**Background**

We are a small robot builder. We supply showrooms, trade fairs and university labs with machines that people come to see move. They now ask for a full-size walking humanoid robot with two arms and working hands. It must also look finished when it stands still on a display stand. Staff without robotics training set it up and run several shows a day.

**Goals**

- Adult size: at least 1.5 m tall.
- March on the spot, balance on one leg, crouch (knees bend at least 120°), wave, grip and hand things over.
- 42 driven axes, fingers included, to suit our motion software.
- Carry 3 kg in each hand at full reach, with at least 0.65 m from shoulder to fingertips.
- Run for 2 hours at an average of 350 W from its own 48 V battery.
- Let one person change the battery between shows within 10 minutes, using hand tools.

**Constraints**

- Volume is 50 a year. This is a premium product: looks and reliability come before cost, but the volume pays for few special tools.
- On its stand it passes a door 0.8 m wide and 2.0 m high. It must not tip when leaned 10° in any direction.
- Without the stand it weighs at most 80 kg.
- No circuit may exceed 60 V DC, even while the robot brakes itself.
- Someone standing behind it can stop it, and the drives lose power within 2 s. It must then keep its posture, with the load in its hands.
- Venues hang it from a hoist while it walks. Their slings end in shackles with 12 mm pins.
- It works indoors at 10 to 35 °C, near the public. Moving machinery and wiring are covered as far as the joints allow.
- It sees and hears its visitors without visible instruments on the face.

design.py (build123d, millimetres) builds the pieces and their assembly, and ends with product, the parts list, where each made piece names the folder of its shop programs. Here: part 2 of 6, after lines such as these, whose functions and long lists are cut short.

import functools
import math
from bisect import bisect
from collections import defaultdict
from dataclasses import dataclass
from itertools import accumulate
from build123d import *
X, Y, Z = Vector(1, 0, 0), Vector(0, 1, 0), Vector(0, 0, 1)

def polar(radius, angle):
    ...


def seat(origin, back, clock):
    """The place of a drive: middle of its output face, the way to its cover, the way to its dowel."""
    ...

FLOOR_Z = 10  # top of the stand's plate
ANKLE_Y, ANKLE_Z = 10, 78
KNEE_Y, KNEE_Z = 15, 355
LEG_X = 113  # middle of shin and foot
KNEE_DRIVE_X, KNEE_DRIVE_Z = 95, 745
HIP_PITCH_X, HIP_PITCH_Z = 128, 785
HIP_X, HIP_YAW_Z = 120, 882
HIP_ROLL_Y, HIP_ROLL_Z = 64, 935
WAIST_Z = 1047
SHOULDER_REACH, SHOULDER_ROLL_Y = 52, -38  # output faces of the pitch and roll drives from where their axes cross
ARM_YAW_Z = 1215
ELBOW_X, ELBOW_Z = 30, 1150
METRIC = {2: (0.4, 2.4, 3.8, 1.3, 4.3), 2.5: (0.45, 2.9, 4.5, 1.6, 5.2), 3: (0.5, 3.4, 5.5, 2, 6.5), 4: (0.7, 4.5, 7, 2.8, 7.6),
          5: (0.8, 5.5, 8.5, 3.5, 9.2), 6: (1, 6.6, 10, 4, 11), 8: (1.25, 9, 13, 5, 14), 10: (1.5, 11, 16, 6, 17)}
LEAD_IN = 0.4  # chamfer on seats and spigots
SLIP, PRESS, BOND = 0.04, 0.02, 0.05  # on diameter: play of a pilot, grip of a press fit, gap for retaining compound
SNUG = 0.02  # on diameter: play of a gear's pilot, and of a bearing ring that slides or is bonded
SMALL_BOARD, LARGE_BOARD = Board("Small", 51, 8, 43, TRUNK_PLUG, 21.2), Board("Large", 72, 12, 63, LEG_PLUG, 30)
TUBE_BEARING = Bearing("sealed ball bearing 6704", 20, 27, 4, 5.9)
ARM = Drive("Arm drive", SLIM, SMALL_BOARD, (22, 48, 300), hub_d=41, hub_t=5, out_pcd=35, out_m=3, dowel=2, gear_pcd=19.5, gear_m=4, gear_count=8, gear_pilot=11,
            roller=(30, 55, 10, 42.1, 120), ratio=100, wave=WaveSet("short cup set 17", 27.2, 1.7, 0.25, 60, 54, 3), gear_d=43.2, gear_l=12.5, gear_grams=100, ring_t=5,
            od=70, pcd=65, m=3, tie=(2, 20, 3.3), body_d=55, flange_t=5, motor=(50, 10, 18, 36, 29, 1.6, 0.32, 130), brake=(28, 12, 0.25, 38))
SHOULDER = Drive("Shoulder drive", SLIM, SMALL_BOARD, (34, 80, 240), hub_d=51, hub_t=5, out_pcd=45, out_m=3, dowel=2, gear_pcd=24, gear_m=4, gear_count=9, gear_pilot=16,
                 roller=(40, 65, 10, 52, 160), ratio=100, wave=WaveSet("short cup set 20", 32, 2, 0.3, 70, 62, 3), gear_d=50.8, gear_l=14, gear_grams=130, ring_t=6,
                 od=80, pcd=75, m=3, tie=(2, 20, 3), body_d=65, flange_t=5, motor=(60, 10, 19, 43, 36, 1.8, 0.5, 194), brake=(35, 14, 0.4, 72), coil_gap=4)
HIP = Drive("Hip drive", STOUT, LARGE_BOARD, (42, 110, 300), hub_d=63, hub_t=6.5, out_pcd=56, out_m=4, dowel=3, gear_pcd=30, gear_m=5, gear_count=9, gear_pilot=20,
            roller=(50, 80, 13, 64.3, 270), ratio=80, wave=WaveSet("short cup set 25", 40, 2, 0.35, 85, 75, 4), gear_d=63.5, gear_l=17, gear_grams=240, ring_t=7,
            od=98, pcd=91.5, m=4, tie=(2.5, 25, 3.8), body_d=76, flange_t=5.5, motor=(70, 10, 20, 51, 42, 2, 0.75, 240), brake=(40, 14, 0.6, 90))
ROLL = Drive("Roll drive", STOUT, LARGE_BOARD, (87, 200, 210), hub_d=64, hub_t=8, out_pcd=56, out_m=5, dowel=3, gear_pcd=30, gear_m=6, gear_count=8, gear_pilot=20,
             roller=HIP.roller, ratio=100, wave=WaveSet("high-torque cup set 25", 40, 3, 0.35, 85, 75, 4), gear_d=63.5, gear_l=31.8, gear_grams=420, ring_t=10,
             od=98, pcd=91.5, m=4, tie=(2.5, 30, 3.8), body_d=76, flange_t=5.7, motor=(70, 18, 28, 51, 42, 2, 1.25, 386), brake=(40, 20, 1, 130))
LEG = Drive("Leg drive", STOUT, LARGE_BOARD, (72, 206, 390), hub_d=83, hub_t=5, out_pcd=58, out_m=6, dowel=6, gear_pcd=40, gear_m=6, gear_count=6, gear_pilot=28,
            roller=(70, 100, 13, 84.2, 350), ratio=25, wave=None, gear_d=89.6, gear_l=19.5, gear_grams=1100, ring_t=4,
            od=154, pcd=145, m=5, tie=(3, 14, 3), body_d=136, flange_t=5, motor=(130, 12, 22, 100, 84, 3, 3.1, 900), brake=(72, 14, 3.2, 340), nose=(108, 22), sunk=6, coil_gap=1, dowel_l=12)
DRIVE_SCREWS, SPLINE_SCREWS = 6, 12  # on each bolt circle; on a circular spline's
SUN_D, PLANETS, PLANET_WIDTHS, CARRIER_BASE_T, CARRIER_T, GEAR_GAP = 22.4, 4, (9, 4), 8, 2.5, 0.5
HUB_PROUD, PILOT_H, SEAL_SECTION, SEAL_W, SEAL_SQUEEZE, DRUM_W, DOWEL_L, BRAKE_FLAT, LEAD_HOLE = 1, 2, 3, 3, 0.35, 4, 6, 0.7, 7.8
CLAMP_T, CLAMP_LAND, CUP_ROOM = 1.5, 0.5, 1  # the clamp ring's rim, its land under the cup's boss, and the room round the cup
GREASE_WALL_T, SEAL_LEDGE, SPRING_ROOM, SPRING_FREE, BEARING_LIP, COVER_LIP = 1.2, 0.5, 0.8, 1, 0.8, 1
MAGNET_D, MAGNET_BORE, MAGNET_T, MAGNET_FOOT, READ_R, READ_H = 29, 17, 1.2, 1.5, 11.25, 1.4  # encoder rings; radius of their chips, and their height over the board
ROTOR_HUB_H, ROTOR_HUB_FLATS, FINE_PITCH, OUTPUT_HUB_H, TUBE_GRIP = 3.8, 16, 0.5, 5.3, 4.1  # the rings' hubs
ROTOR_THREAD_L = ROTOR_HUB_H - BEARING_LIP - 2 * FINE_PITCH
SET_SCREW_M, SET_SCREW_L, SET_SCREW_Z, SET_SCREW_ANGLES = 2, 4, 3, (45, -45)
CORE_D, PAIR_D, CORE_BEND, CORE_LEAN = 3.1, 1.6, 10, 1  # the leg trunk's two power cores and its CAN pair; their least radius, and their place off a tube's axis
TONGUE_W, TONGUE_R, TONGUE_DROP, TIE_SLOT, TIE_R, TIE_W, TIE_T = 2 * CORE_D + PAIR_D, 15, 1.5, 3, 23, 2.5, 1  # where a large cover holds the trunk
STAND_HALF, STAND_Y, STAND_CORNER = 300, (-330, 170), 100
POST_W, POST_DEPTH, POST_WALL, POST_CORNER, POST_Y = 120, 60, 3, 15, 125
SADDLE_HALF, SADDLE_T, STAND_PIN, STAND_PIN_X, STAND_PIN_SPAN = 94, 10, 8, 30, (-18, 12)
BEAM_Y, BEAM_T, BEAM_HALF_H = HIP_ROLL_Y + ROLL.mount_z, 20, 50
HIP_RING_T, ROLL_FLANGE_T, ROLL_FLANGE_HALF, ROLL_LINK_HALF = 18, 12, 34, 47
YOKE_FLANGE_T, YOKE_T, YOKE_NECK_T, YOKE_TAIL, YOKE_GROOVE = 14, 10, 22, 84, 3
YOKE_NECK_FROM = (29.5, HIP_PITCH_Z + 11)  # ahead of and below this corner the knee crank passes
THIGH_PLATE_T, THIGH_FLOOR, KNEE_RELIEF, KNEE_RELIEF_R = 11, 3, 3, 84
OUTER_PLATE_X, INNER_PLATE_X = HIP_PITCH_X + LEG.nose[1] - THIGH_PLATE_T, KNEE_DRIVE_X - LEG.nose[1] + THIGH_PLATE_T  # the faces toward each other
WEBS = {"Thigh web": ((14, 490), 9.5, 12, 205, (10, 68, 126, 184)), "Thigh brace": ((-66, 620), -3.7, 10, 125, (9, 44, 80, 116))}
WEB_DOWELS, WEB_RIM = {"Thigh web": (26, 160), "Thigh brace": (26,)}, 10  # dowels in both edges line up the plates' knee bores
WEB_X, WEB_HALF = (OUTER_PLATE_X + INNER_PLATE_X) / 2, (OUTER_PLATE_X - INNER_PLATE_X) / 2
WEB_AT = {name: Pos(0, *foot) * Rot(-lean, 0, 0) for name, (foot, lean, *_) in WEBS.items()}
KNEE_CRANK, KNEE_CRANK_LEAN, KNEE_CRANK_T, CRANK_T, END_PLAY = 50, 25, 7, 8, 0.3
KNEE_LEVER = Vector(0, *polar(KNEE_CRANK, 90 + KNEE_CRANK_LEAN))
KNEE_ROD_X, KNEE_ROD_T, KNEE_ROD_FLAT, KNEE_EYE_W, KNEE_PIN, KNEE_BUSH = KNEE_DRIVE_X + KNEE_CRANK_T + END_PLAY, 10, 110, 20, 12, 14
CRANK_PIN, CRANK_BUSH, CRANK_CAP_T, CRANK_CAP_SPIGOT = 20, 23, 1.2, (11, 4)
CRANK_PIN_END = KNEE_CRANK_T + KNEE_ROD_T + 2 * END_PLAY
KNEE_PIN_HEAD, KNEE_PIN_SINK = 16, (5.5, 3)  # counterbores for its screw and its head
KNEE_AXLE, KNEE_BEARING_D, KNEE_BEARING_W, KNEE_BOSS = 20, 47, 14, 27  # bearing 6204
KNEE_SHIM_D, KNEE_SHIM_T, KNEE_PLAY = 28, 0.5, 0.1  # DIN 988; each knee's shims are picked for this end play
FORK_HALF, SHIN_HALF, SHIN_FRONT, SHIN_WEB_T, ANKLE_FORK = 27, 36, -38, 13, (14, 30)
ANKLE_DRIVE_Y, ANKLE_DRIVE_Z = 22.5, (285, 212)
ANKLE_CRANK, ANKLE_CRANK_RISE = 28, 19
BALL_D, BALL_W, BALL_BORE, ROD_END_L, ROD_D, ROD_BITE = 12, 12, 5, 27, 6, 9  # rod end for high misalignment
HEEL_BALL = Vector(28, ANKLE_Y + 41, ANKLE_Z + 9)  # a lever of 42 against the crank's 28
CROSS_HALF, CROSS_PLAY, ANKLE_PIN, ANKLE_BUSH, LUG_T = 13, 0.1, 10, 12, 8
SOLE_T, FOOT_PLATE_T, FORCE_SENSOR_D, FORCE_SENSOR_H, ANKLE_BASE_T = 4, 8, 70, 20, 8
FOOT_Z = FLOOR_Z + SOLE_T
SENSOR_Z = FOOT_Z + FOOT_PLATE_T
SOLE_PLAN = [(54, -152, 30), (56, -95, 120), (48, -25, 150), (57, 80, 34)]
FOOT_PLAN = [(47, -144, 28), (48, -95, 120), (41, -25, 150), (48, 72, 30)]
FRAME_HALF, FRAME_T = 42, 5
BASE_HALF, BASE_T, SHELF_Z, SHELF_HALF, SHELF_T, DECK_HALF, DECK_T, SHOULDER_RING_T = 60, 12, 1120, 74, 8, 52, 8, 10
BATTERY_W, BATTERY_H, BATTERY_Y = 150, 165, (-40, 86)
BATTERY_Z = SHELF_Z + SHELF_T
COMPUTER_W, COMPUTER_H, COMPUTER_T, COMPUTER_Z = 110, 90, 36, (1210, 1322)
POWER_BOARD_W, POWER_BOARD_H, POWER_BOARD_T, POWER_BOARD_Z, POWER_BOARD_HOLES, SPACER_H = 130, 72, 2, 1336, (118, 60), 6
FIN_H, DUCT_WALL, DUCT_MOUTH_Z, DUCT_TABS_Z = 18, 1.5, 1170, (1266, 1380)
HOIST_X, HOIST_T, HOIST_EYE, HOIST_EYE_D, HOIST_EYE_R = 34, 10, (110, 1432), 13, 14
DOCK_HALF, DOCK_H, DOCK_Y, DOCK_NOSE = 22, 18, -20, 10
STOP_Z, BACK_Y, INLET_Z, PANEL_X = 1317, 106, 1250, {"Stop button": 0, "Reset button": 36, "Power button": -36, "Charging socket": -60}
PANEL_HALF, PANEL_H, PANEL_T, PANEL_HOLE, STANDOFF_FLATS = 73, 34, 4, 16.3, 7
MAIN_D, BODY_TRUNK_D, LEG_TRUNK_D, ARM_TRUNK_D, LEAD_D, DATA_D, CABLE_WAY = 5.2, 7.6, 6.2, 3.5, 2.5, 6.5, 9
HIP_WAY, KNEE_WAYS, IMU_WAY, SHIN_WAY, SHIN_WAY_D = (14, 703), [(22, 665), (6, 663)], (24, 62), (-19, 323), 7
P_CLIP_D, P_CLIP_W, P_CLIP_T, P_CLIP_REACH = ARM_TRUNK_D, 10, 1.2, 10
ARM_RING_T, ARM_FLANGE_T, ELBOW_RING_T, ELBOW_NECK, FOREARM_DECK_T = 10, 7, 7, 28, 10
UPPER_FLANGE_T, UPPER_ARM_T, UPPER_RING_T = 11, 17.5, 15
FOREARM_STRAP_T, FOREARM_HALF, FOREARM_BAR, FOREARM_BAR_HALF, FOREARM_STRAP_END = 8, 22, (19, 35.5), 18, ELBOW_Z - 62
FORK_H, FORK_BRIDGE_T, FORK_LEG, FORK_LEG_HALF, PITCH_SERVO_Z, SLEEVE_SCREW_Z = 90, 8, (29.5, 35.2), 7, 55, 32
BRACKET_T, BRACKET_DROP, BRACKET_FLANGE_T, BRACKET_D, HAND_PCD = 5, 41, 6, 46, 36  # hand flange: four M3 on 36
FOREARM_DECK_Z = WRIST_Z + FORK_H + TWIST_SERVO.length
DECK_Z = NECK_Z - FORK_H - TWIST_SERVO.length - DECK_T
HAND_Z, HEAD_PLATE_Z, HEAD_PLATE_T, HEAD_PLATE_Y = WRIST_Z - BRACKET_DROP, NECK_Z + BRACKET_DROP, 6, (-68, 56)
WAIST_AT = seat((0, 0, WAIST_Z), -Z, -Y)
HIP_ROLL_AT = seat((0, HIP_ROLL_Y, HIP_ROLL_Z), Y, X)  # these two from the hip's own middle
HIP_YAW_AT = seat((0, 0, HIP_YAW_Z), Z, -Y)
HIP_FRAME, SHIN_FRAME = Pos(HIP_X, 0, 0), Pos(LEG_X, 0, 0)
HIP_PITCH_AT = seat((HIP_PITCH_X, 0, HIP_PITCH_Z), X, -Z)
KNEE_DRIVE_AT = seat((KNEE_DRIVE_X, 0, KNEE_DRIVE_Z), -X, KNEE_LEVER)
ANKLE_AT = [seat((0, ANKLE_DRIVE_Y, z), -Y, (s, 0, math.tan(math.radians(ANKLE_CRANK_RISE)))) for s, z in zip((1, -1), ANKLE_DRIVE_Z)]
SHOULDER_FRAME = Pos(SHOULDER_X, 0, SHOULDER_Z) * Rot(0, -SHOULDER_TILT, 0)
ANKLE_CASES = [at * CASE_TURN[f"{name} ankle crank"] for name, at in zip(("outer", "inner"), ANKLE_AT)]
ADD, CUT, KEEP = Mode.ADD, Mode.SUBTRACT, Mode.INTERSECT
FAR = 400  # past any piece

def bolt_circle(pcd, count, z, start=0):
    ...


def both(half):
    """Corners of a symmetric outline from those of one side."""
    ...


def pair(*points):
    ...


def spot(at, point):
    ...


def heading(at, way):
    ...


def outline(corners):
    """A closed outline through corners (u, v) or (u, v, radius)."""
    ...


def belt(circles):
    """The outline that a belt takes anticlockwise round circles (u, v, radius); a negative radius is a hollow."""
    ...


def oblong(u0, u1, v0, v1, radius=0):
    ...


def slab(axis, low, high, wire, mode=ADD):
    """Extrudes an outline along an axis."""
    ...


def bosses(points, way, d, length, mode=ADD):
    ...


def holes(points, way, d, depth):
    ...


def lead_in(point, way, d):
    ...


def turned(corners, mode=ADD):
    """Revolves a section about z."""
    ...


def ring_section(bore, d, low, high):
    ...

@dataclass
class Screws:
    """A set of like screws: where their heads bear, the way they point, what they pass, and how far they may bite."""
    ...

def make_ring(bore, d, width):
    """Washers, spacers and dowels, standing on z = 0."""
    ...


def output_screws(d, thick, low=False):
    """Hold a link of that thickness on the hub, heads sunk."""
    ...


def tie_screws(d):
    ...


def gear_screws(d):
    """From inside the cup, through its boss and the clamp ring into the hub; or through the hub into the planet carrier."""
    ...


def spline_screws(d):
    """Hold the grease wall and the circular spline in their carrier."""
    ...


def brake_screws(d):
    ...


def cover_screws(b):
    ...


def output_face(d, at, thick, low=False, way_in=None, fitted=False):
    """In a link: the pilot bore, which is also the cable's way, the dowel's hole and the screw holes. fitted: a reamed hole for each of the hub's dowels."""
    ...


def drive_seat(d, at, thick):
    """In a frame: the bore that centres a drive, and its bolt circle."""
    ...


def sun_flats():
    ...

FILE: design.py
def make_flexspline(d):
    """Its teeth are drawn as a smooth face"""
    boss, wall, floor = d.wave.boss_d, d.wave.wall, d.cup_z + CUP_ROOM - CLAMP_LAND
    with BuildPart() as cup:
        turned(ring_section(d.gear_pilot, boss, d.cup_z, d.cup_z + d.wave.boss_t))
        revolve(Plane.XZ * Face(outline([(boss / 2, floor), (d.gear_d / 2, floor, 1), (d.gear_d / 2, d.teeth_end), (d.gear_d / 2 - wall, d.teeth_end),
                                         (d.gear_d / 2 - wall, floor + wall, 1 - wall), (boss / 2, floor + wall)])), Axis.Z)
        gear_screws(d).clear()
    return cup.part


def make_wave_generator(d):
    with BuildPart() as plug:
        turned(ring_section(d.spindle.seat, d.gear_d - 2 * d.wave.wall - 0.2, d.input_z, d.teeth_end))
        turned(ring_section(0.76 * d.gear_d, 0.88 * d.gear_d, d.teeth_end - 1, d.teeth_end), CUT)  # between the races
    return plug.part


def make_ring_gear(d):
    """Its spigots centre both housings and the grease wall, and the long one clamps the output bearing."""
    front, back, wall, teeth = d.roller[1] - SLIP, d.motor[0], d.grease_wall_d, d.base_z + CARRIER_BASE_T + GEAR_GAP
    with BuildPart() as ring:
        turned([(front - 6, d.gear_z), (front, d.gear_z, LEAD_IN), (front, d.ring_z), (d.od, d.ring_z), (d.od, d.motor_z), (back, d.motor_z), (back, d.motor_z + 2),
                (back - 2, d.motor_z + 2, LEAD_IN), (back - 2, d.motor_z), (d.gear_d + 0.2, d.motor_z), (d.gear_d + 0.2, teeth), (front - 6, teeth)])
        turned([(wall, d.motor_z), (wall + 3, d.motor_z), (wall + 3, d.motor_z + 2), (wall, d.motor_z + 2, LEAD_IN)])
        holes(bolt_circle(d.pcd, DRIVE_SCREWS, d.ring_z, 30), Z, METRIC[d.m][1], d.ring_t)
        tie_screws(d).clear()
    return ring.part


def make_planet_carriers(d):
    """Both carriers with their planets and the second sun as one solid; teeth are drawn as smooth faces"""
    collar, top, bore = d.roller[0] + 5, d.base_z + CARRIER_BASE_T, d.spindle.neck + 1
    middle = top + PLANET_WIDTHS[0] + 2 * GEAR_GAP
    with BuildPart() as output:
        turned(ring_section(d.gear_pilot, collar, d.gear_z, top))
        turned(ring_section(d.gear_pilot, d.roller[0] - SLIP, d.base_z, d.gear_z))
        turned(ring_section(bore, SUN_D + 1, top + GEAR_GAP, middle))
        turned(ring_section(bore, collar, middle, middle + CARRIER_T))
        for width, face in zip(PLANET_WIDTHS, (top, middle + CARRIER_T)):
            pins = bolt_circle((d.gear_d + SUN_D) / 2, PLANETS, face, 45)
            bosses(pins, Z, 8, GEAR_GAP)
            bosses([p + Z * GEAR_GAP for p in pins], Z, (d.gear_d - SUN_D) / 2 - 0.2, width)
        gear_screws(d).tap(CARRIER_BASE_T)
    return output.part


def make_sun(d):
    with BuildPart() as sun:
        turned(ring_section(0, SUN_D, d.input_z, d.teeth_end))
        slab("z", d.input_z, d.teeth_end, sun_flats(), CUT)
        turned(ring_section(d.spindle.seat, SUN_D, d.input_z, d.teeth_end))
    return sun.part


def grease_wall_section(d):
    seal, top, rim = d.spindle.land + 2 * SEAL_SECTION, SEAL_LEDGE + SEAL_W, d.grease_wall_d - BOND
    return [(seal - 3, 0), (rim, 0), (rim, GREASE_WALL_T), (seal + 4, GREASE_WALL_T), (seal + 4, top), (seal, top, LEAD_IN), (seal, SEAL_LEDGE), (seal - 3, SEAL_LEDGE)]


def make_grease_wall(d):
    """With its shaft seal it shuts the gears off from motor and brake."""
    with BuildPart() as wall:
        turned(grease_wall_section(d))
        if d.wave:
            spline_screws(d).at(Pos(0, 0, -d.motor_z)).clear()
    return wall.part


def make_preload_spring(s):
    """Drawn free: its rim presses on the floating bearing's outer ring."""
    bore, rim = s.front.bore + 0.4, s.front.d - 0.4
    with BuildPart() as spring:
        turned([(bore, 0), (rim, SPRING_FREE - 0.2), (rim, SPRING_FREE), (bore, 0.2)])
    return spring.part


def rotor_encoder_hub_section(s):
    journal, foot, ledge, plain = s.rear.bore + SNUG, s.rear.bore + 1.6, MAGNET_FOOT - 0.5, ROTOR_HUB_H - ROTOR_THREAD_L
    return [(journal, 0), (foot, 0), (foot, ledge), (MAGNET_BORE + 1.5, ledge), (MAGNET_BORE + 1.5, MAGNET_FOOT), (MAGNET_BORE - SNUG, MAGNET_FOOT), (MAGNET_BORE - SNUG, ROTOR_HUB_H),
            (s.thread, ROTOR_HUB_H), (s.thread, plain), (journal, plain)]


def make_rotor_encoder_hub(s, flats=True):
    """Screws onto the rotor shaft against the rear bearing, with thread locker, and comes off with its ring by two spanner flats."""
    with BuildPart() as hub:
        turned(rotor_encoder_hub_section(s))
        if flats:
            for side in (1, -1):
                slab("z", MAGNET_FOOT + MAGNET_T, ROTOR_HUB_H, oblong(side * ROTOR_HUB_FLATS / 2, side * MAGNET_BORE, -MAGNET_BORE, MAGNET_BORE), CUT)
    return hub.part


def output_encoder_hub_section(s):
    journal, cap = TUBE_BEARING.bore - SNUG / 2, TUBE_GRIP + 0.2
    return [(s.tube_d + SNUG, 0, 0.3), (MAGNET_BORE - SNUG, 0, 0.3), (MAGNET_BORE - SNUG, MAGNET_T), (journal, MAGNET_T), (journal, OUTPUT_HUB_H, LEAD_IN),
            (s.tube_bore, OUTPUT_HUB_H, 0.8), (s.tube_bore, cap), (s.tube_d + SNUG, cap)]


def set_screw_places(s):
    return [seat((*polar(s.tube_d / 2 + SET_SCREW_L, angle), SET_SCREW_Z), (*polar(1, angle), 0), Z) for angle in SET_SCREW_ANGLES]


def make_output_encoder_hub(s):
    """Caps the cable tube, to which two set screws clamp it, and runs in the cover's bearing. Its ring's tracks lie on z = 0."""
    with BuildPart() as hub:
        turned(output_encoder_hub_section(s))
        for at in set_screw_places(s):
            holes([spot(at, (0, 0, -SET_SCREW_L - 1))], heading(at, Z), SET_SCREW_M, TUBE_BEARING.bore / 2)
    return hub.part


def make_stator(d):
    outside, stack, length, bore, _, rim = d.motor[:6]
    with BuildPart() as stator:
        turned(ring_section(bore + 2.6, outside - 2 * rim, (stack - length) / 2, (stack + length) / 2))
        with PolarLocations((outside + bore) / 4, 18):
            Box(outside - bore, 1, 3 * length, mode=CUT)  # between the coils
        turned(ring_section(bore, outside, 0, stack))
    return stator.part


def make_rotor(d):
    return make_ring(d.motor[4], d.motor[3] - 1.2, d.motor[1] + 2)


def make_brake(d):
    """Coil, armature and cover plate; the disc runs between the last two."""
    outside, length = d.brake[:2]
    with BuildPart() as brake:
        turned(ring_section(d.spindle.seat + 3, outside, d.wall_z - length, d.wall_z))
        turned(ring_section(0, outside - 5, d.wall_z - length + 1.4, d.wall_z - length + 3.6), CUT)
        brake_screws(d).tap(5)
        if outside / 2 > d.board.leads.length:  # a groove in its foot for the leads
            slab("z", d.wall_z - 4, d.wall_z, belt([(p.X, p.Y, LEAD_HOLE / 2) for p in (d.board.leads, d.board.leads * 2)]), CUT)
    return brake.part


def make_brake_disc(d):
    low = d.wall_z - d.brake[1]
    with BuildPart() as disc:
        turned(ring_section(0, d.spindle.seat + 2.4, low, low + 8))
        turned(ring_section(0, d.brake[0] - 6, low + 1.5, low + 3.5))
        with BuildSketch(Plane.XY.offset(low)):
            Circle(d.spindle.seat / 2)
            Rectangle(d.spindle.seat - 2 * BRAKE_FLAT, 2 * d.spindle.seat, mode=KEEP)
        extrude(amount=8, mode=CUT)
        turned([(0, low), (d.spindle.seat + 0.6, low), (d.spindle.seat - 2, low + 2.2), (0, low + 2.2)], CUT)  # leads the shaft's flats in
    return disc.part


def make_driver_board(b):
    with BuildPart() as board:
        turned(ring_section(b.bore, b.d, 0, b.t))
        holes(b.screws, Z, 2.7, b.t)
    return board.part


def make_insulator(b):
    with BuildPart() as film:
        turned(ring_section(MAGNET_D + 1, b.d, 0, b.film))
        holes(b.screws, Z, 2.9, b.film)
        slab("z", 0, b.film, belt([(0, 0, LEAD_HOLE / 2), (b.leads.X, b.leads.Y, LEAD_HOLE / 2)]), CUT)
    return film.part


def drive_cover_section(b):
    under, top, skirt, relief = b.film + b.t + b.room, b.film + b.t + b.room + b.lid, b.pilot + 2.6, TUBE_BEARING.d - 3
    return [(b.pilot, -PILOT_H, LEAD_IN), (skirt, -PILOT_H), (skirt, top, 1), (MAGNET_BORE + 1, top, LEAD_IN), (MAGNET_BORE + 1, top - BEARING_LIP),
            (relief, top - BEARING_LIP), (relief, top - COVER_LIP), (TUBE_BEARING.seat, top - COVER_LIP), (TUBE_BEARING.seat, under, 0.3), (b.pilot, under)]


def make_drive_cover(b, windows=True):
    """Carries the cable tube's rear bearing under a lip, which keeps the trunk off all that turns."""
    top, half = b.film + b.t + b.room + b.lid, TONGUE_W / 2
    with BuildPart() as cover:
        turned(drive_cover_section(b))
        if windows:
            for side in (1, -1):  # for the two trunk plugs
                slab("z", b.film + b.t, top, oblong(side * b.window_r, side * b.d, -b.plug.length / 2 - 1, b.plug.length / 2 + 1, 2.5), CUT)
        if windows and b is LARGE_BOARD:  # the leg trunk is tied to a tongue before its plug
            slab("z", top - TONGUE_DROP, top, oblong(TONGUE_R, b.socket_r, -half - TIE_SLOT, half + TIE_SLOT, 2.5), CUT)
            for y in (half + TIE_SLOT / 2, -half - TIE_SLOT / 2):
                slab("z", top - b.lid, top, belt([(TIE_R - TIE_W / 2, y, TIE_SLOT / 2), (b.socket_r, y, TIE_SLOT / 2)]), CUT)
        cover_screws(b).clear()
    return cover.part


def make_trunk_tie():
    """Round the tongue, whose top lies on z = 0, and the three cores. Drawn as a closed ring"""
    half, under = TONGUE_W / 2, TONGUE_DROP - LARGE_BOARD.lid
    with BuildPart() as tie:
        slab("x", -TIE_W / 2, TIE_W / 2, oblong(-half - TIE_T, half + TIE_T, under - TIE_T, CORE_D + TIE_T, TIE_T))
        slab("x", -TIE_W / 2, TIE_W / 2, oblong(-half, half, under, CORE_D), CUT)
    return tie.part


def keyed(c, inset):
    w, length = c.w / 2 - inset, c.length / 2 - inset
    return outline([(-w, -length), (w - 1.4, -length), (w, 1.4 - length), (w, length - 1.4), (w - 1.4, length), (-w, length)])


def make_socket(c):
    with BuildPart() as socket:
        slab("z", 0, c.socket_h, keyed(c, 0))
        slab("z", 0.8, c.socket_h, keyed(c, 0.6), CUT)
        slab("y", -c.length, c.length, oblong(-1.6, 0.8, 1.2, c.socket_h - 1), CUT)  # for the plug's latches
    return socket.part


def make_plug(c):
    """A sprung latch at each end snaps into the socket; their springs are left off"""
    end, catch = c.length / 2, c.socket_h - 1
    with BuildPart() as plug:
        slab("z", 0.8, c.socket_h, keyed(c, 0.6))
        slab("z", c.socket_h, c.socket_h + c.plug_h, keyed(c, 0))
        slab("x", -1.4, 0.6, outline(both([(end - 0.6, 1.4), (end, catch)])))
    return plug.part


def servo_screws(s, thick, output, sink=0, low=False):
    kind = "DIN7984" if low else "ISO4762"
    if output:
        return Screws(3, bolt_circle(s.out_pcd, 4, sink - thick, 45), Z, thick - sink, 5, sink, kind)
    return Screws(3, bolt_circle(s.pcd, 4, s.length + thick - sink, 45), -Z, thick - sink, 5, sink, kind)


def make_servo_case(s):
    with BuildPart() as case:
        turned([(s.hub_d + 0.2, 2), (s.d, 2, 0.6), (s.d, s.length, 0.6), (s.back_pilot - SLIP, s.length), (s.back_pilot - SLIP, s.length + s.pilot_h, LEAD_IN),
                (s.bore, s.length + s.pilot_h), (s.bore, 8.1), (s.hub_d + 0.2, 8.1)])
        servo_screws(s, 1, False).tap(6)
    return case.part


def make_servo_output(s):
    with BuildPart() as output:
        turned([(s.bore, -s.pilot_h), (s.pilot - SLIP, -s.pilot_h, LEAD_IN), (s.pilot - SLIP, 0), (s.hub_d, 0, LEAD_IN), (s.hub_d, 8), (s.bore, 8)])
        servo_screws(s, 1, True).tap(6)
    return output.part


def make_seal(shaft):
    """Drawn free: the lip presses on the shaft and the rim in its bore."""
    rim, lip = shaft + 2 * SEAL_SECTION + 0.2, shaft - 2 * SEAL_SQUEEZE
    with BuildPart() as seal:
        turned([(shaft + 0.6, 0), (rim, 0), (rim, SEAL_W), (shaft + 0.6, SEAL_W), (lip, SEAL_W - 0.8)])
    return seal.part


# ======== Screws between the frames ========
SADDLE_Z = HIP_ROLL_Z - BEAM_HALF_H - SADDLE_T
WAIST_RING_Z = WAIST_Z - HIP.mount_z
STAND_SCREWS = Screws(6, pair(*[(x, BEAM_Y + BEAM_T / 2, SADDLE_Z) for x in (70, 86)]), Z, SADDLE_T, 10)
STAND_PINS = pair((STAND_PIN_X, BEAM_Y + BEAM_T / 2, SADDLE_Z + SADDLE_T))
WAIST_BRACKET_SCREWS = Screws(6, pair(*[(x, BEAM_Y + BEAM_T / 2, WAIST_RING_Z - 7) for x in (12, 36)]), -Z, HIP_RING_T - 7, 11, 7)
IMU_SCREWS = Screws(3, pair((19, 76, WAIST_RING_Z - 9)), -Z, 3, 5)
SPLITTER_SCREWS = Screws(3, pair((58, BEAM_Y - 3, HIP_ROLL_Z)), Y, 3, 5)
CRANK_CAP_SCREW = Screws(4, [Vector(KNEE_CRANK, 0, 2 - CRANK_PIN_END)], Z, 2, 8, 3.2, "DIN7984")
KNEE_PIN_END = Vector(LEG_X - FORK_HALF + KNEE_PIN_SINK[0], KNEE_Y, KNEE_Z) + KNEE_LEVER
KNEE_PIN_SCREW = Screws(5, [KNEE_PIN_END - X * 1.2], X, 1.2, 9, kind="DIN7984")
AXLE_SCREW = Screws(6, [Vector(INNER_PLATE_X - THIGH_PLATE_T - 2, KNEE_Y, KNEE_Z)], X, 2, 10, kind="DIN7984")
FOOT_SCREWS = Screws(4, [p + Y * ANKLE_Y for p in bolt_circle(56, 4, FOOT_Z + 4.5, 45)], Z, FOOT_PLATE_T - 4.5, 6.5, 4.5)
ANKLE_BLOCK_SCREWS = Screws(4, pair(*[(16, ANKLE_Y + y, SENSOR_Z + FORCE_SENSOR_H + 3.5) for y in (-8, 8)]), -Z, 3.5, 6.5, ANKLE_BASE_T - 3.5)
HEEL_SCREWS = [Screws(5, [Vector(s * (HEEL_BALL.X + BALL_W / 2), HEEL_BALL.Y, HEEL_BALL.Z)], X * -s, BALL_W, 10) for s in (1, -1)]
CRANK_BALL_SCREW = Screws(5, [Vector(ANKLE_CRANK, 0, -CRANK_T - BALL_W)], Z, BALL_W, CRANK_T)
HAND_SCREWS = Screws(3, bolt_circle(HAND_PCD, 4, 3 - BRACKET_DROP, 45), -Z, 3, 5, 3)
PLATE_FACE = FRAME_HALF + FRAME_T
BATTERY_SCREWS = Screws(4, pair(*[(BATTERY_W / 2 + 9, PLATE_FACE + 3, BATTERY_Z + z) for z in (45, 135)]), -Y, 3, FRAME_T)
COMPUTER_SCREWS = Screws(3, pair(*[(COMPUTER_W / 2 + 5, -PLATE_FACE - 3, z) for z in (-35, 35)]), Y, 3, FRAME_T)
POWER_BOARD_SCREWS = Screws(3, pair(*[(POWER_BOARD_HOLES[0] / 2, FRAME_HALF - SPACER_H - POWER_BOARD_T, POWER_BOARD_Z + s * POWER_BOARD_HOLES[1] / 2) for s in (1, -1)]), Y, SPACER_H + POWER_BOARD_T, FRAME_T)
CONTACTOR_X = 43
CONTACTOR_SCREWS = Screws(4, [Vector(0, y, WAIST_Z + BASE_T + 3) for y in (-27, 27)], -Z, 3, 7)
CONVERTER_SCREWS = Screws(3, pair((52, -PLATE_FACE - 3, 1090)), Y, 3, FRAME_T)
FUSE_SCREWS = Screws(4, pair((23, 3.5 - FRAME_HALF, 1073)), -Y, 3.5, FRAME_T)
RELAY_SCREWS = Screws(3, pair((40, PLATE_FACE + 3, 1088)), -Y, 3, FRAME_T)
RESISTOR_SCREWS = Screws(4, pair((39, PLATE_FACE + 3, 1348)), -Y, 3, FRAME_T)
THERMOSTAT = Vector(0, PLATE_FACE + 31, RESISTOR_SCREWS.seats[0].Z)
PANEL_SCREWS = Screws(4, pair(*[(21, BACK_Y, STOP_Z + z) for z in (-10, 6)]), -Y, PANEL_T, 6)
DOCK_SCREWS = Screws(4, pair((DOCK_HALF + 7, 6 - FRAME_HALF, BATTERY_Z + 3)), -Z, 3, 7)
DUCT_SCREWS = Screws(3, pair(*[(COMPUTER_W / 2 + 7, -PLATE_FACE - 5, z) for z in DUCT_TABS_Z]), Y, 5, FRAME_T)
HOIST_SCREWS = Screws(5, [Vector(HOIST_X, y, DECK_Z) for y in (-24, 0, 24)], Z, DECK_T, 10)
CAMERA_SCREWS = Screws(3, pair((22.5, -56, HEAD_PLATE_Z)), Z, HEAD_PLATE_T, 4)
SPEAKER_SCREWS = Screws(3, pair((14, 30, HEAD_PLATE_Z)), Z, HEAD_PLATE_T, 4)
CROSS_MEMBERS = {"base": pair((18, 0, WAIST_Z + BASE_T / 2), (52, 0, WAIST_Z + BASE_T / 2)), "shelf": pair((60, 0, SHELF_Z + SHELF_T / 2)), "deck": pair((36, 0, DECK_Z + DECK_T / 2)),
                 "shoulder": [spot(SHOULDER_FRAME, (-SHOULDER_REACH - SHOULDER.mount_z - SHOULDER_RING_T / 2, 0, z)) for z in (-14, -6, 6, 14)]}
SHOULDER_DOWELS = [Vector(-SHOULDER_REACH - SHOULDER.mount_z - SHOULDER_RING_T / 2, 0, z) for z in (-20, 20)]  # in the shoulder's frame


def web_screws(name, outer):
    """Through a thigh plate into the edge of a web; none lies under the knee drive's flange."""
    x, way = (OUTER_PLATE_X + 6, -X) if outer else (INNER_PLATE_X - 6, X)
    seats = [spot(WEB_AT[name], (x, 0, along)) for along in WEBS[name][4]]
    return Screws(5, [p for p in seats if outer or math.hypot(p.Y, p.Z - KNEE_DRIVE_Z) > LEG.od / 2 + 5], way, 6, 10, THIGH_PLATE_T - 6)


def web_dowels(name, outer):
    return [spot(WEB_AT[name], (OUTER_PLATE_X if outer else INNER_PLATE_X, 0, along)) for along in WEB_DOWELS[name]]


def plate_screws(member, side):
    """Through the front (-1) or back (+1) torso plate into the edge of a cross member."""
    return Screws(4, [p + Y * side * PLATE_FACE for p in CROSS_MEMBERS[member]], Y * -side, FRAME_T, 7)


def shell_screws(mouths, way, kind="ISO4762", grip=3):
    """M3 or thread-forming screws, sunk in pillars of a shell."""
    return Screws(3, [Vector(p) - way * grip for p in mouths], way, grip, 5, FAR / 2, kind)


THIGH_SHELL_SCREWS = shell_screws([(OUTER_PLATE_X + THIGH_PLATE_T, y, z) for y, z in ((-48, 660), (22, 660), (-8, 450))], -X)
THIGH_PANEL_SCREWS = shell_screws([(INNER_PLATE_X - THIGH_PLATE_T, y, z) for y, z in ((-46, 630), (48, 636), (-46, 540))], X)
KNEE_CHEEK_SCREWS = shell_screws([(INNER_PLATE_X - THIGH_PLATE_T, y, z) for y, z in ((-14, 462), (-6, 430))], X)
HIP_COVER_SCREWS = [shell_screws([(s * ROLL_LINK_HALF, 34, HIP_ROLL_Z)], X * -s) for s in (1, -1)]
SHIN_SHELL_SCREWS = shell_screws([(SHIN_HALF, -20, 249)], -X), shell_screws([(ANKLE_FORK[1], 0, 152)], -X)
KNEE_CAP_SCREWS = shell_screws(pair((17, SHIN_FRONT, 334)), Y)
TOE_CAP_SCREWS, HEEL_CAP_SCREWS, SHOE_SCREWS = (shell_screws(p, Z, "TAPPING") for p in (pair((26, -130, SENSOR_Z)), pair((29, 62, SENSOR_Z)), [(36, -78, SENSOR_Z), (34, -52, SENSOR_Z)]))
SOLE_SCREWS = (FOOT_SCREWS, TOE_CAP_SCREWS, HEEL_CAP_SCREWS, SHOE_SCREWS, SHOE_SCREWS.mirrored())
PELVIS_SCREWS = shell_screws(pair((58, BEAM_Y + BEAM_T, 968), (58, BEAM_Y + BEAM_T, 912)), -Y)
WAIST_SCREWS = shell_screws(pair((55, PLATE_FACE, 1085)), -Y)
CHEST_SCREWS = shell_screws(pair((86, PLATE_FACE, 1218), (84, PLATE_FACE, 1316)), -Y)
DOOR_SCREWS = shell_screws(pair((86, PLATE_FACE, 1148), (86, PLATE_FACE, 1286)), -Y)
COLLAR_SCREWS = shell_screws(pair((45, 0, DECK_Z + DECK_T)), Z, "TAPPING")
HEAD_SCREWS = shell_screws(pair((24, HEAD_PLATE_Y[1], HEAD_PLATE_Z + HEAD_PLATE_T / 2)), -Y)
ARM_RING_Z = ARM_YAW_Z + ARM.mount_z
UPPER_ARM_SCREWS = shell_screws(pair((9, 37, ARM_RING_Z + UPPER_RING_T / 2)), -Y)
FOREARM_SCREWS = shell_screws(pair((9, 35, FOREARM_DECK_Z + FOREARM_DECK_T / 2)), -Y, grip=2)
P_CLIP_SCREW = Screws(4, [Vector(P_CLIP_REACH, 0, 2 * P_CLIP_T)], -Z, 2 * P_CLIP_T, 6, kind="DIN7984")
ELBOW_CLIP_AT = seat((ELBOW_X - ARM.mount_z - ELBOW_RING_T / 2, -P_CLIP_REACH, ELBOW_Z - 38), -Z, Y)
FOREARM_CLIP_AT = seat((FOREARM_BAR[0], -P_CLIP_REACH, FOREARM_DECK_Z + 40), -X, Y)
SLEEVE_SCREWS = [Screws(3, [Vector(s * (FORK_LEG[1] + 1.3), 0, SLEEVE_SCREW_Z)], X * -s, 1.3, 5, 10, "DIN7984") for s in (1, -1)]


def cone_screws():
    return Screws(3, bolt_circle(SHOULDER.pcd, 2, HUB_PROUD - 2, 90), Z, 2, 4, 12)


# ======== Stand ========
def make_stand_plate():
    with BuildPart() as plate:
        slab("z", 0, FLOOR_Z, oblong(-STAND_HALF, STAND_HALF, *STAND_Y, STAND_CORNER))
    return plate.part


def make_stand_post():
    with BuildPart() as post:
        with BuildSketch(Plane.XY.offset(FLOOR_Z)):
            RectangleRounded(POST_W, POST_DEPTH, POST_CORNER)
            RectangleRounded(POST_W - 2 * POST_WALL, POST_DEPTH - 2 * POST_WALL, POST_CORNER - POST_WALL, mode=CUT)
        extrude(amount=SADDLE_Z - FLOOR_Z)
    return post.part


def make_stand_saddle():
    with BuildPart() as saddle:
        slab("z", SADDLE_Z, SADDLE_Z + SADDLE_T, oblong(-SADDLE_HALF - 4, SADDLE_HALF + 4, POST_Y - POST_DEPTH / 2 - 2, POST_Y + POST_DEPTH / 2 + 2, 12))
        holes(STAND_SCREWS.seats, Z, 7.5, SADDLE_T)
        holes(STAND_PINS, -Z, STAND_PIN + 0.6, SADDLE_T)
    return saddle.part


def make_stand_pin():
    """Its nose finds the saddle as the hoist lets the robot down."""
    tip, end = STAND_PIN_SPAN
    with BuildPart() as pin:
        turned([(0, tip), (2, tip), (STAND_PIN + 2 * PRESS, -SADDLE_T), (STAND_PIN + 2 * PRESS, end, LEAD_IN), (0, end)])
    return pin.part


# ======== Pelvis and hips ========
def make_pelvis_beam():
    half = HIP_X + BEAM_HALF_H
    with BuildPart() as beam:
        slab("y", BEAM_Y, BEAM_Y + BEAM_T, oblong(-half, half, HIP_ROLL_Z - BEAM_HALF_H, HIP_ROLL_Z + BEAM_HALF_H, BEAM_HALF_H - 1))
        slab("y", BEAM_Y, BEAM_Y + BEAM_T, oblong(-50, 50, HIP_ROLL_Z - 34, HIP_ROLL_Z + 28, 14), CUT)
        for side in (1, -1):
            drive_seat(ROLL, Pos(side * HIP_X, 0, 0) * HIP_ROLL_AT, BEAM_T)
        holes(STAND_PINS, Z, STAND_PIN, BEAM_HALF_H)
        for screws in (STAND_SCREWS, WAIST_BRACKET_SCREWS, PELVIS_SCREWS, SPLITTER_SCREWS):
            screws.tap()
    return beam.part


def make_waist_bracket():
    back = BEAM_Y + BEAM_T - 9
    with BuildPart() as bracket:
        slab("z", WAIST_RING_Z - HIP_RING_T, WAIST_RING_Z, belt([(0, 0, HIP.flange_d / 2), (37, back, 9), (-37, back, 9)]))
        slab("z", IMU_SCREWS.mouths[0].Z, WAIST_RING_Z, oblong(-32, 32, 53, 100, 9), CUT)
        drive_seat(HIP, WAIST_AT, HIP_RING_T)
        WAIST_BRACKET_SCREWS.clear()
        IMU_SCREWS.tap(6)
        holes([(*IMU_WAY, WAIST_RING_Z)], -Z, CABLE_WAY, HIP_RING_T)
    return bracket.part


def make_roll_link():
    r, face = ROLL_LINK_HALF, HIP_ROLL_Y - ROLL_FLANGE_T
    low, high = HIP_ROLL_Z - HIP_RING_T / 2, HIP_ROLL_Z + HIP_RING_T / 2
    with BuildPart() as link:
        slab("z", low, high, belt([(0, 0, HIP.flange_d / 2), (r + 12, 20, -12), (r - 10, HIP_ROLL_Y - 10, 10), (10 - r, HIP_ROLL_Y - 10, 10), (-r - 12, 20, -12)]))
        slab("y", face, HIP_ROLL_Y, oblong(-ROLL_FLANGE_HALF, ROLL_FLANGE_HALF, HIP_ROLL_Z - ROLL_FLANGE_HALF, HIP_ROLL_Z + ROLL_FLANGE_HALF, 16))
        slab("z", low, high, oblong(-14, 14, face - 11, face, 4.5), CUT)  # the cable comes up here
        output_face(ROLL, HIP_ROLL_AT, ROLL_FLANGE_T)
        holes([spot(HIP_ROLL_AT, (-ROLL.out_pcd / 2, 0, 0))], -Y, ROLL.dowel + 0.1, DOWEL_L / 2 + 1)  # the other leg's dowel
        drive_seat(HIP, HIP_YAW_AT, HIP_RING_T)
        for screws in HIP_COVER_SCREWS:
            screws.tap()
    return link.part


@functools.cache
def make_hip_yoke():
    """A gooseneck that enters the thigh from behind, so that the thigh's front stays closed. It is thin only where the hub backs it and the knee crank passes."""
    under, r, inside = HIP_YAW_Z - YOKE_FLANGE_T, HIP.hub_d / 2 + 2, HIP_PITCH_X - YOKE_NECK_T
    y, z = YOKE_NECK_FROM
    with BuildPart() as yoke:
        slab("x", inside, HIP_PITCH_X, belt([(0, HIP_PITCH_Z, LEG.hub_d / 2), (YOKE_TAIL - 40, 826, 40), (YOKE_TAIL, under + 1, 0), (36, under + 1, 0), (36, under, 0), (44, under - 10, -10)]))
        slab("x", inside, HIP_PITCH_X - YOKE_T, outline([(y, z, 10), (y, under), (-FAR, under), (-FAR, 0), (FAR, 0), (FAR, z)]), CUT)
        slab("z", under, HIP_YAW_Z, belt([(HIP_X, 0, r), (HIP_PITCH_X, YOKE_TAIL - 10, 10), (inside, YOKE_TAIL - 10, 10)]))
        output_face(HIP, HIP_FRAME * HIP_YAW_AT, YOKE_FLANGE_T)
        holes(output_screws(HIP, YOKE_FLANGE_T).at(HIP_FRAME * HIP_YAW_AT).seats, -Z, 9.5, HIP.out_m)  # wide, for a counterbore that reaches past the neck
        output_face(LEG, HIP_PITCH_AT, YOKE_T, low=True)
        slab("x", HIP_PITCH_X - YOKE_T, HIP_PITCH_X - YOKE_T + YOKE_GROOVE, oblong(-4.5, 4.5, HIP_PITCH_Z, HIP_PITCH_Z + 60), CUT)  # the trunk lies here
    return yoke.part

# ======== Thigh and knee ========
@functools.cache
def make_thigh_plate(outer):
    face, way, at = (OUTER_PLATE_X, 1, HIP_PITCH_AT) if outer else (INNER_PLATE_X, -1, KNEE_DRIVE_AT)
    knee, out = Vector(LEG_X + way * (FORK_HALF + KNEE_SHIM_T + KNEE_PLAY / 2), KNEE_Y, KNEE_Z), face + way * THIGH_PLATE_T
    front = [(-69.5, 736, 10)] if outer else []
    with BuildPart() as plate:
        slab("x", *sorted((face, out)), belt([(0, at.position.Z, LEG.od / 2), *front, (-67, 629, 10), (0, 406, 24), (KNEE_Y, KNEE_Z, 18), (226, 440, -200)]))
        slab("x", *sorted((face, out - way * THIGH_FLOOR)), outline([(-26, 478, 7), (0, 478, 7), (22, 615, 7), (-46, 615, 7)]), CUT)
        slab("x", *sorted((face, face + way * KNEE_RELIEF)), oblong(-FAR, FAR, 0, KNEE_Z + KNEE_RELIEF_R), CUT)  # shin and knee cap swing here
        bosses([knee], X * way, KNEE_BOSS, abs(out - knee.X))
        holes([knee], X * way, KNEE_AXLE, abs(out - knee.X))
        lead_in(Vector(out, KNEE_Y, KNEE_Z) if outer else knee, -X, KNEE_AXLE)
        holes([knee + KNEE_LEVER], X * way, KNEE_PIN_HEAD + 1, abs(out - knee.X))  # the rod's pin and its screw go in here
        holes([(face, *p) for p in ([HIP_WAY] if outer else KNEE_WAYS)], X * way, CABLE_WAY, THIGH_PLATE_T)
        drive_seat(LEG, at, THIGH_PLATE_T)
        for name in WEBS:
            web_screws(name, outer).clear()
            holes(web_dowels(name, outer), X * way, LEG.dowel, THIGH_PLATE_T)
        for screws in [THIGH_SHELL_SCREWS] if outer else [THIGH_PANEL_SCREWS, KNEE_CHEEK_SCREWS]:
            screws.tap(THIGH_PLATE_T)
    return plate.part


def make_thigh_web(name):
    thick, length, stations = WEBS[name][2:]
    screws = web_screws(name, True).at(Pos(-WEB_X, 0, 0) * WEB_AT[name].inverse())
    with BuildPart() as web:
        slab("y", -thick / 2, thick / 2, oblong(-WEB_HALF, WEB_HALF, 0, length, 2))
        for low, high in zip(stations, stations[1:]):
            slab("y", THIGH_FLOOR - thick / 2, thick / 2, oblong(WEB_RIM - WEB_HALF, WEB_HALF - WEB_RIM, low + 6, high - 6, 7), CUT)
        screws.tap()
        screws.mirrored().tap()
        for side in (1, -1):
            holes([(side * WEB_HALF, 0, along) for along in WEB_DOWELS[name]], X * -side, LEG.dowel, LEG.dowel_l / 2 + 1)
    return web.part


def make_knee_crank(stock=0):
    """Crank and pin are one piece of steel. Six fitted dowels carry the torque and the rod's force, 3 kN each at the peak. stock: left on the pin for grinding."""
    end = Vector(KNEE_CRANK, 0, -CRANK_PIN_END)
    with BuildPart() as crank:
        slab("z", -KNEE_CRANK_T, 0, belt([(0, 0, 37), (KNEE_CRANK, 0, 16)]))
        output_face(LEG, Location(), KNEE_CRANK_T, low=True, fitted=True)
        bosses([end], Z, CRANK_PIN - SLIP + 2 * stock, CRANK_PIN_END)
        holes([end], Z, CRANK_CAP_SPIGOT[0], CRANK_CAP_SPIGOT[1])
        CRANK_CAP_SCREW.tap(CRANK_PIN_END)
    return crank.part


CRANK_CAP_SECTION = [(4.5, -CRANK_CAP_SPIGOT[1]), (CRANK_CAP_SPIGOT[0] - 0.1, -CRANK_CAP_SPIGOT[1], LEAD_IN), (CRANK_CAP_SPIGOT[0] - 0.1, 0), (CRANK_BUSH + 4, 0), (CRANK_BUSH + 4, CRANK_CAP_T, 0.3),
                     (METRIC[4][4], CRANK_CAP_T), (METRIC[4][4], -2), (4.5, -2)]
KNEE_PIN_L = 2 * FORK_HALF - sum(KNEE_PIN_SINK)
KNEE_PIN_SECTION = [(5, 0), (KNEE_PIN - SLIP, 0, 0.8), (KNEE_PIN - SLIP, KNEE_PIN_L), (KNEE_PIN_HEAD, KNEE_PIN_L), (KNEE_PIN_HEAD, KNEE_PIN_L + 2.5), (5.5, KNEE_PIN_L + 2.5), (5.5, 12), (5, 12)]


def make_turned(section):
    with BuildPart() as piece:
        turned(section)
    return piece.part


KNEE_ROD_L = math.hypot(KNEE_Y, KNEE_DRIVE_Z - KNEE_Z)


def make_knee_rod():
    """Narrow and deep where it passes the knee's axle, wide and flat where it passes the hip yoke."""
    step, eyes = KNEE_ROD_L - KNEE_ROD_FLAT, ((0, KNEE_BUSH, KNEE_EYE_W), (KNEE_ROD_L, CRANK_BUSH, KNEE_ROD_T))
    flank = [(22, 36.5, -30), (step - 70, 106.5, -100), (step, -88, 100), (KNEE_ROD_L - 24, 52, -40)]
    with BuildPart() as rod:
        slab("z", 0, KNEE_EYE_W, belt([(0, 0, 12), *[(u, -v, r) for u, v, r in flank], (KNEE_ROD_L, 0, 16.5), *flank[::-1]]))
        slab("z", KNEE_ROD_T, KNEE_EYE_W, oblong(step, KNEE_ROD_L + 20, -20, 20), CUT)
        for along, bore, width in eyes:
            holes([(along, 0, 0)], Z, bore, width)
            lead_in(Vector(along, 0, width), -Z, bore)
    return rod.part


KNEE_AXLE_L = OUTER_PLATE_X - INNER_PLATE_X + 2 * THIGH_PLATE_T
KNEE_AXLE_SECTION = [(6, 0), (KNEE_AXLE - PRESS, 0, 0.8), (KNEE_AXLE - PRESS, KNEE_AXLE_L), (25, KNEE_AXLE_L), (25, KNEE_AXLE_L + 3, 0.8), (12, KNEE_AXLE_L + 3), (12, 18), (6, 18)]


def make_shoulder_screw(d, length, m, bite, head_d, head_h):
    """Low-head shoulder screw; the shoulder seats on z = 0."""
    with BuildPart() as screw:
        turned([(0, -bite), (m, -bite, 0.3), (m, 0), (d - SLIP, 0), (d - SLIP, length), (head_d, length), (head_d, length + head_h, 0.3), (0, length + head_h)])
        with BuildSketch(Plane.XY.offset(length + head_h)):
            RegularPolygon(0.25 * d, 6, major_radius=False)
        extrude(amount=-head_h, mode=CUT)
    return screw.part


# ======== Shin, ankle and foot ========
@functools.cache
def make_shin_frame():
    web, lever = ANKLE_DRIVE_Y - ARM.mount_z, Vector(0, KNEE_Y, KNEE_Z) + KNEE_LEVER
    top, bottom = ANKLE_DRIVE_Z[0] + 37.5, ANKLE_DRIVE_Z[1] - 37
    with BuildPart() as shin:
        slab("x", -SHIN_HALF, SHIN_HALF, belt([(ANKLE_Y, ANKLE_Z, 12), (ANKLE_Y + 2, 150, 10), (web + 9, bottom - 2, -9), (web + 7, top - 1, -7), (KNEE_Y, KNEE_Z, 28.5), (lever.Y, lever.Z, 13),
                                               (SHIN_FRONT + 20, 345, 20), (SHIN_FRONT + 30, ANKLE_DRIVE_Z[1], 30), (-50, 105, -40)]))
        slab("y", -FAR, FAR, outline(both([(ANKLE_FORK[1], 0), (ANKLE_FORK[1], bottom - 4), (SHIN_HALF, bottom - 4), (SHIN_HALF, top - 4), (FORK_HALF, top - 4), (FORK_HALF, 2 * KNEE_Z)])), KEEP)
        slab("y", -FAR, web - SHIN_WEB_T, oblong(-31.5, 31.5, bottom + 1, top - 7, 7), CUT)
        slab("y", -FAR, FAR, oblong(-ANKLE_FORK[0], ANKLE_FORK[0], 0, ANKLE_Z + 32, 9), CUT)
        slab("y", -FAR, FAR, oblong(-17, 17, 138, bottom - 9, 9), CUT)
        slab("y", -FAR, FAR, oblong(-11, 11, KNEE_Z - 18, 2 * KNEE_Z, 9), CUT)
        for at in ANKLE_CASES:  # their screws stand clear of both rails
            drive_seat(ARM, at, SHIN_WEB_T)
        holes([(0, web - SHIN_WEB_T, ANKLE_DRIVE_Z[0] + ARM.pcd / 2)], -Y, METRIC[ARM.m][4], 20)
        holes([(SHIN_WAY[0], SHIN_FRONT, SHIN_WAY[1])], Y, SHIN_WAY_D, web + 2 - SHIN_FRONT)
        for side in (1, -1):
            holes([(side * FORK_HALF, KNEE_Y, KNEE_Z)], X * -side, KNEE_BEARING_D - PRESS, KNEE_BEARING_W)
            lead_in(Vector(side * FORK_HALF, KNEE_Y, KNEE_Z), X * -side, KNEE_BEARING_D - PRESS)
            holes([lever + X * side * FORK_HALF], X * -side, KNEE_PIN_HEAD + 1, KNEE_PIN_SINK[side > 0])
            holes([(side * (ANKLE_FORK[0] + LUG_T), ANKLE_Y, ANKLE_Z)], X * side, 17, LUG_T)
        for point, d in (((KNEE_Y, KNEE_Z), KNEE_BEARING_D - 5), ((lever.Y, lever.Z), KNEE_PIN), ((ANKLE_Y, ANKLE_Z), ANKLE_BUSH)):
            holes([(-SHIN_HALF, *point)], X, d, 2 * SHIN_HALF)
        for screws in (*SHIN_SHELL_SCREWS, *map(Screws.mirrored, SHIN_SHELL_SCREWS), KNEE_CAP_SCREWS):
            screws.tap()
    return shin.part


def make_ankle_crank():
    with BuildPart() as crank:
        slab("z", -CRANK_T, 0, belt([(0, 0, 22), (ANKLE_CRANK, 0, 7)]))
        output_face(ARM, Location(), CRANK_T)
        CRANK_BALL_SCREW.tap(CRANK_T)
    return crank.part


ANKLE_RODS = [(spot(at, (ANKLE_CRANK, 0, -CRANK_T - BALL_W / 2)), Vector(s * HEEL_BALL.X, HEEL_BALL.Y, HEEL_BALL.Z)) for s, at in zip((1, -1), ANKLE_AT)]
ANKLE_ROD_L = [round((a - b).length - 2 * (ROD_END_L - ROD_BITE)) for a, b in ANKLE_RODS]


def make_ankle_rod(length):
    with BuildPart() as rod:
        turned([(0, 0), (ROD_D, 0, 0.5), (ROD_D, length, 0.5), (0, length)])
    return rod.part


def make_rod_end():
    with BuildPart() as eye:
        Cylinder(8.5, 5, rotation=(90, 0, 0))
        turned([(ROD_D, -ROD_END_L), (9.5, -ROD_END_L), (9.5, -14), (4.8, -9.5), (4.8, -7), (0, -7), (0, 12 - ROD_END_L), (ROD_D, 12 - ROD_END_L)])
        Sphere(BALL_D / 2 + 0.03, rotation=(90, 0, 0), mode=CUT)
    return eye.part


def make_rod_end_ball():
    with BuildPart() as ball:
        Sphere(BALL_D / 2, rotation=(90, 0, 0))
        Cylinder(3.3, BALL_W, rotation=(90, 0, 0))
        with Locations(*[Plane(way * BALL_W / 2, z_dir=-way).location for way in (Y, -Y)]):  # the spacers' feet
            Cone(4.5, 3.3, 0.9, align=(Align.CENTER, Align.CENTER, Align.MIN))
        Cylinder(BALL_BORE / 2, 2 * BALL_W, rotation=(90, 0, 0), mode=CUT)
    return ball.part


def make_lock_nut():
    with BuildPart() as nut:
        with BuildSketch():
            RegularPolygon(5, 6, major_radius=False)
            Circle(ROD_D / 2, mode=CUT)
        extrude(amount=3.2)
    return nut.part


def make_ankle_cross():
    with BuildPart() as cross:
        slab("z", -9, 9, oblong(*(CROSS_PLAY - CROSS_HALF, CROSS_HALF - CROSS_PLAY) * 2, 4))
        for way in (X, Y):
            holes([way * -CROSS_HALF], way, 8, 2 * CROSS_HALF)
    return cross.part


def make_ankle_bush():
    with BuildPart() as bush:
        turned([(ANKLE_PIN, 0), (18, 0), (18, 1), (ANKLE_BUSH + 2 * PRESS, 1), (ANKLE_BUSH + 2 * PRESS, 1 + LUG_T, LEAD_IN), (ANKLE_PIN, 1 + LUG_T)])
    return bush.part


def make_ankle_block():
    base, half = SENSOR_Z + FORCE_SENSOR_H, HEEL_BALL.X - BALL_W / 2
    front, back, top = ANKLE_Y - ANKLE_FORK[0] - LUG_T, HEEL_BALL.Y + 7, base + ANKLE_BASE_T
    with BuildPart() as block:
        slab("y", front, back, oblong(-half, half, base, base + ANKLE_BASE_T))
        for face in (front, ANKLE_Y + ANKLE_FORK[0]):
            slab("y", face, face + LUG_T, belt([(-half, base, 0), (half, base, 0), (half, top, 0), (17, top + 6.5, -6.5), (0, ANKLE_Z, 10), (-17, top + 6.5, -6.5), (-half, top, 0)]))
        slab("y", ANKLE_Y + ANKLE_FORK[0] + LUG_T, back, oblong(-half, half, base, HEEL_BALL.Z + 6))
        holes([(0, front, ANKLE_Z)], Y, ANKLE_BUSH, back - front)
        holes([(0, back, ANKLE_Z)], -Y, 17, back - ANKLE_Y - ANKLE_FORK[0] - LUG_T)
        ANKLE_BLOCK_SCREWS.clear()
        HEEL_SCREWS[0].tap(2 * half)
    return block.part


def make_force_sensor():
    with BuildPart() as sensor:
        bosses([(0, ANKLE_Y, SENSOR_Z)], Z, FORCE_SENSOR_D, FORCE_SENSOR_H - 2)
        bosses([(0, ANKLE_Y, SENSOR_Z)], Z, 48, FORCE_SENSOR_H)
        FOOT_SCREWS.tap(8)
        ANKLE_BLOCK_SCREWS.tap(8)
    return sensor.part


def make_foot_plate():
    with BuildPart() as plate:
        slab("z", FOOT_Z, SENSOR_Z, outline(both(FOOT_PLAN)))
        for left, right in ((-27, -4), (4, 27)):
            slab("z", FOOT_Z + 3, SENSOR_Z, oblong(left, right, -120, -38, 7), CUT)
        for screws in SOLE_SCREWS:
            screws.clear()
    return plate.part


def make_sole():
    with BuildPart() as sole:
        slab("z", 0, SOLE_T, outline(both(SOLE_PLAN)))
        for screws in SOLE_SCREWS:  # they come out through the sole
            holes([(p.X, p.Y, 0) for p in screws.seats], Z, METRIC[screws.m][4], SOLE_T)
    return sole.part
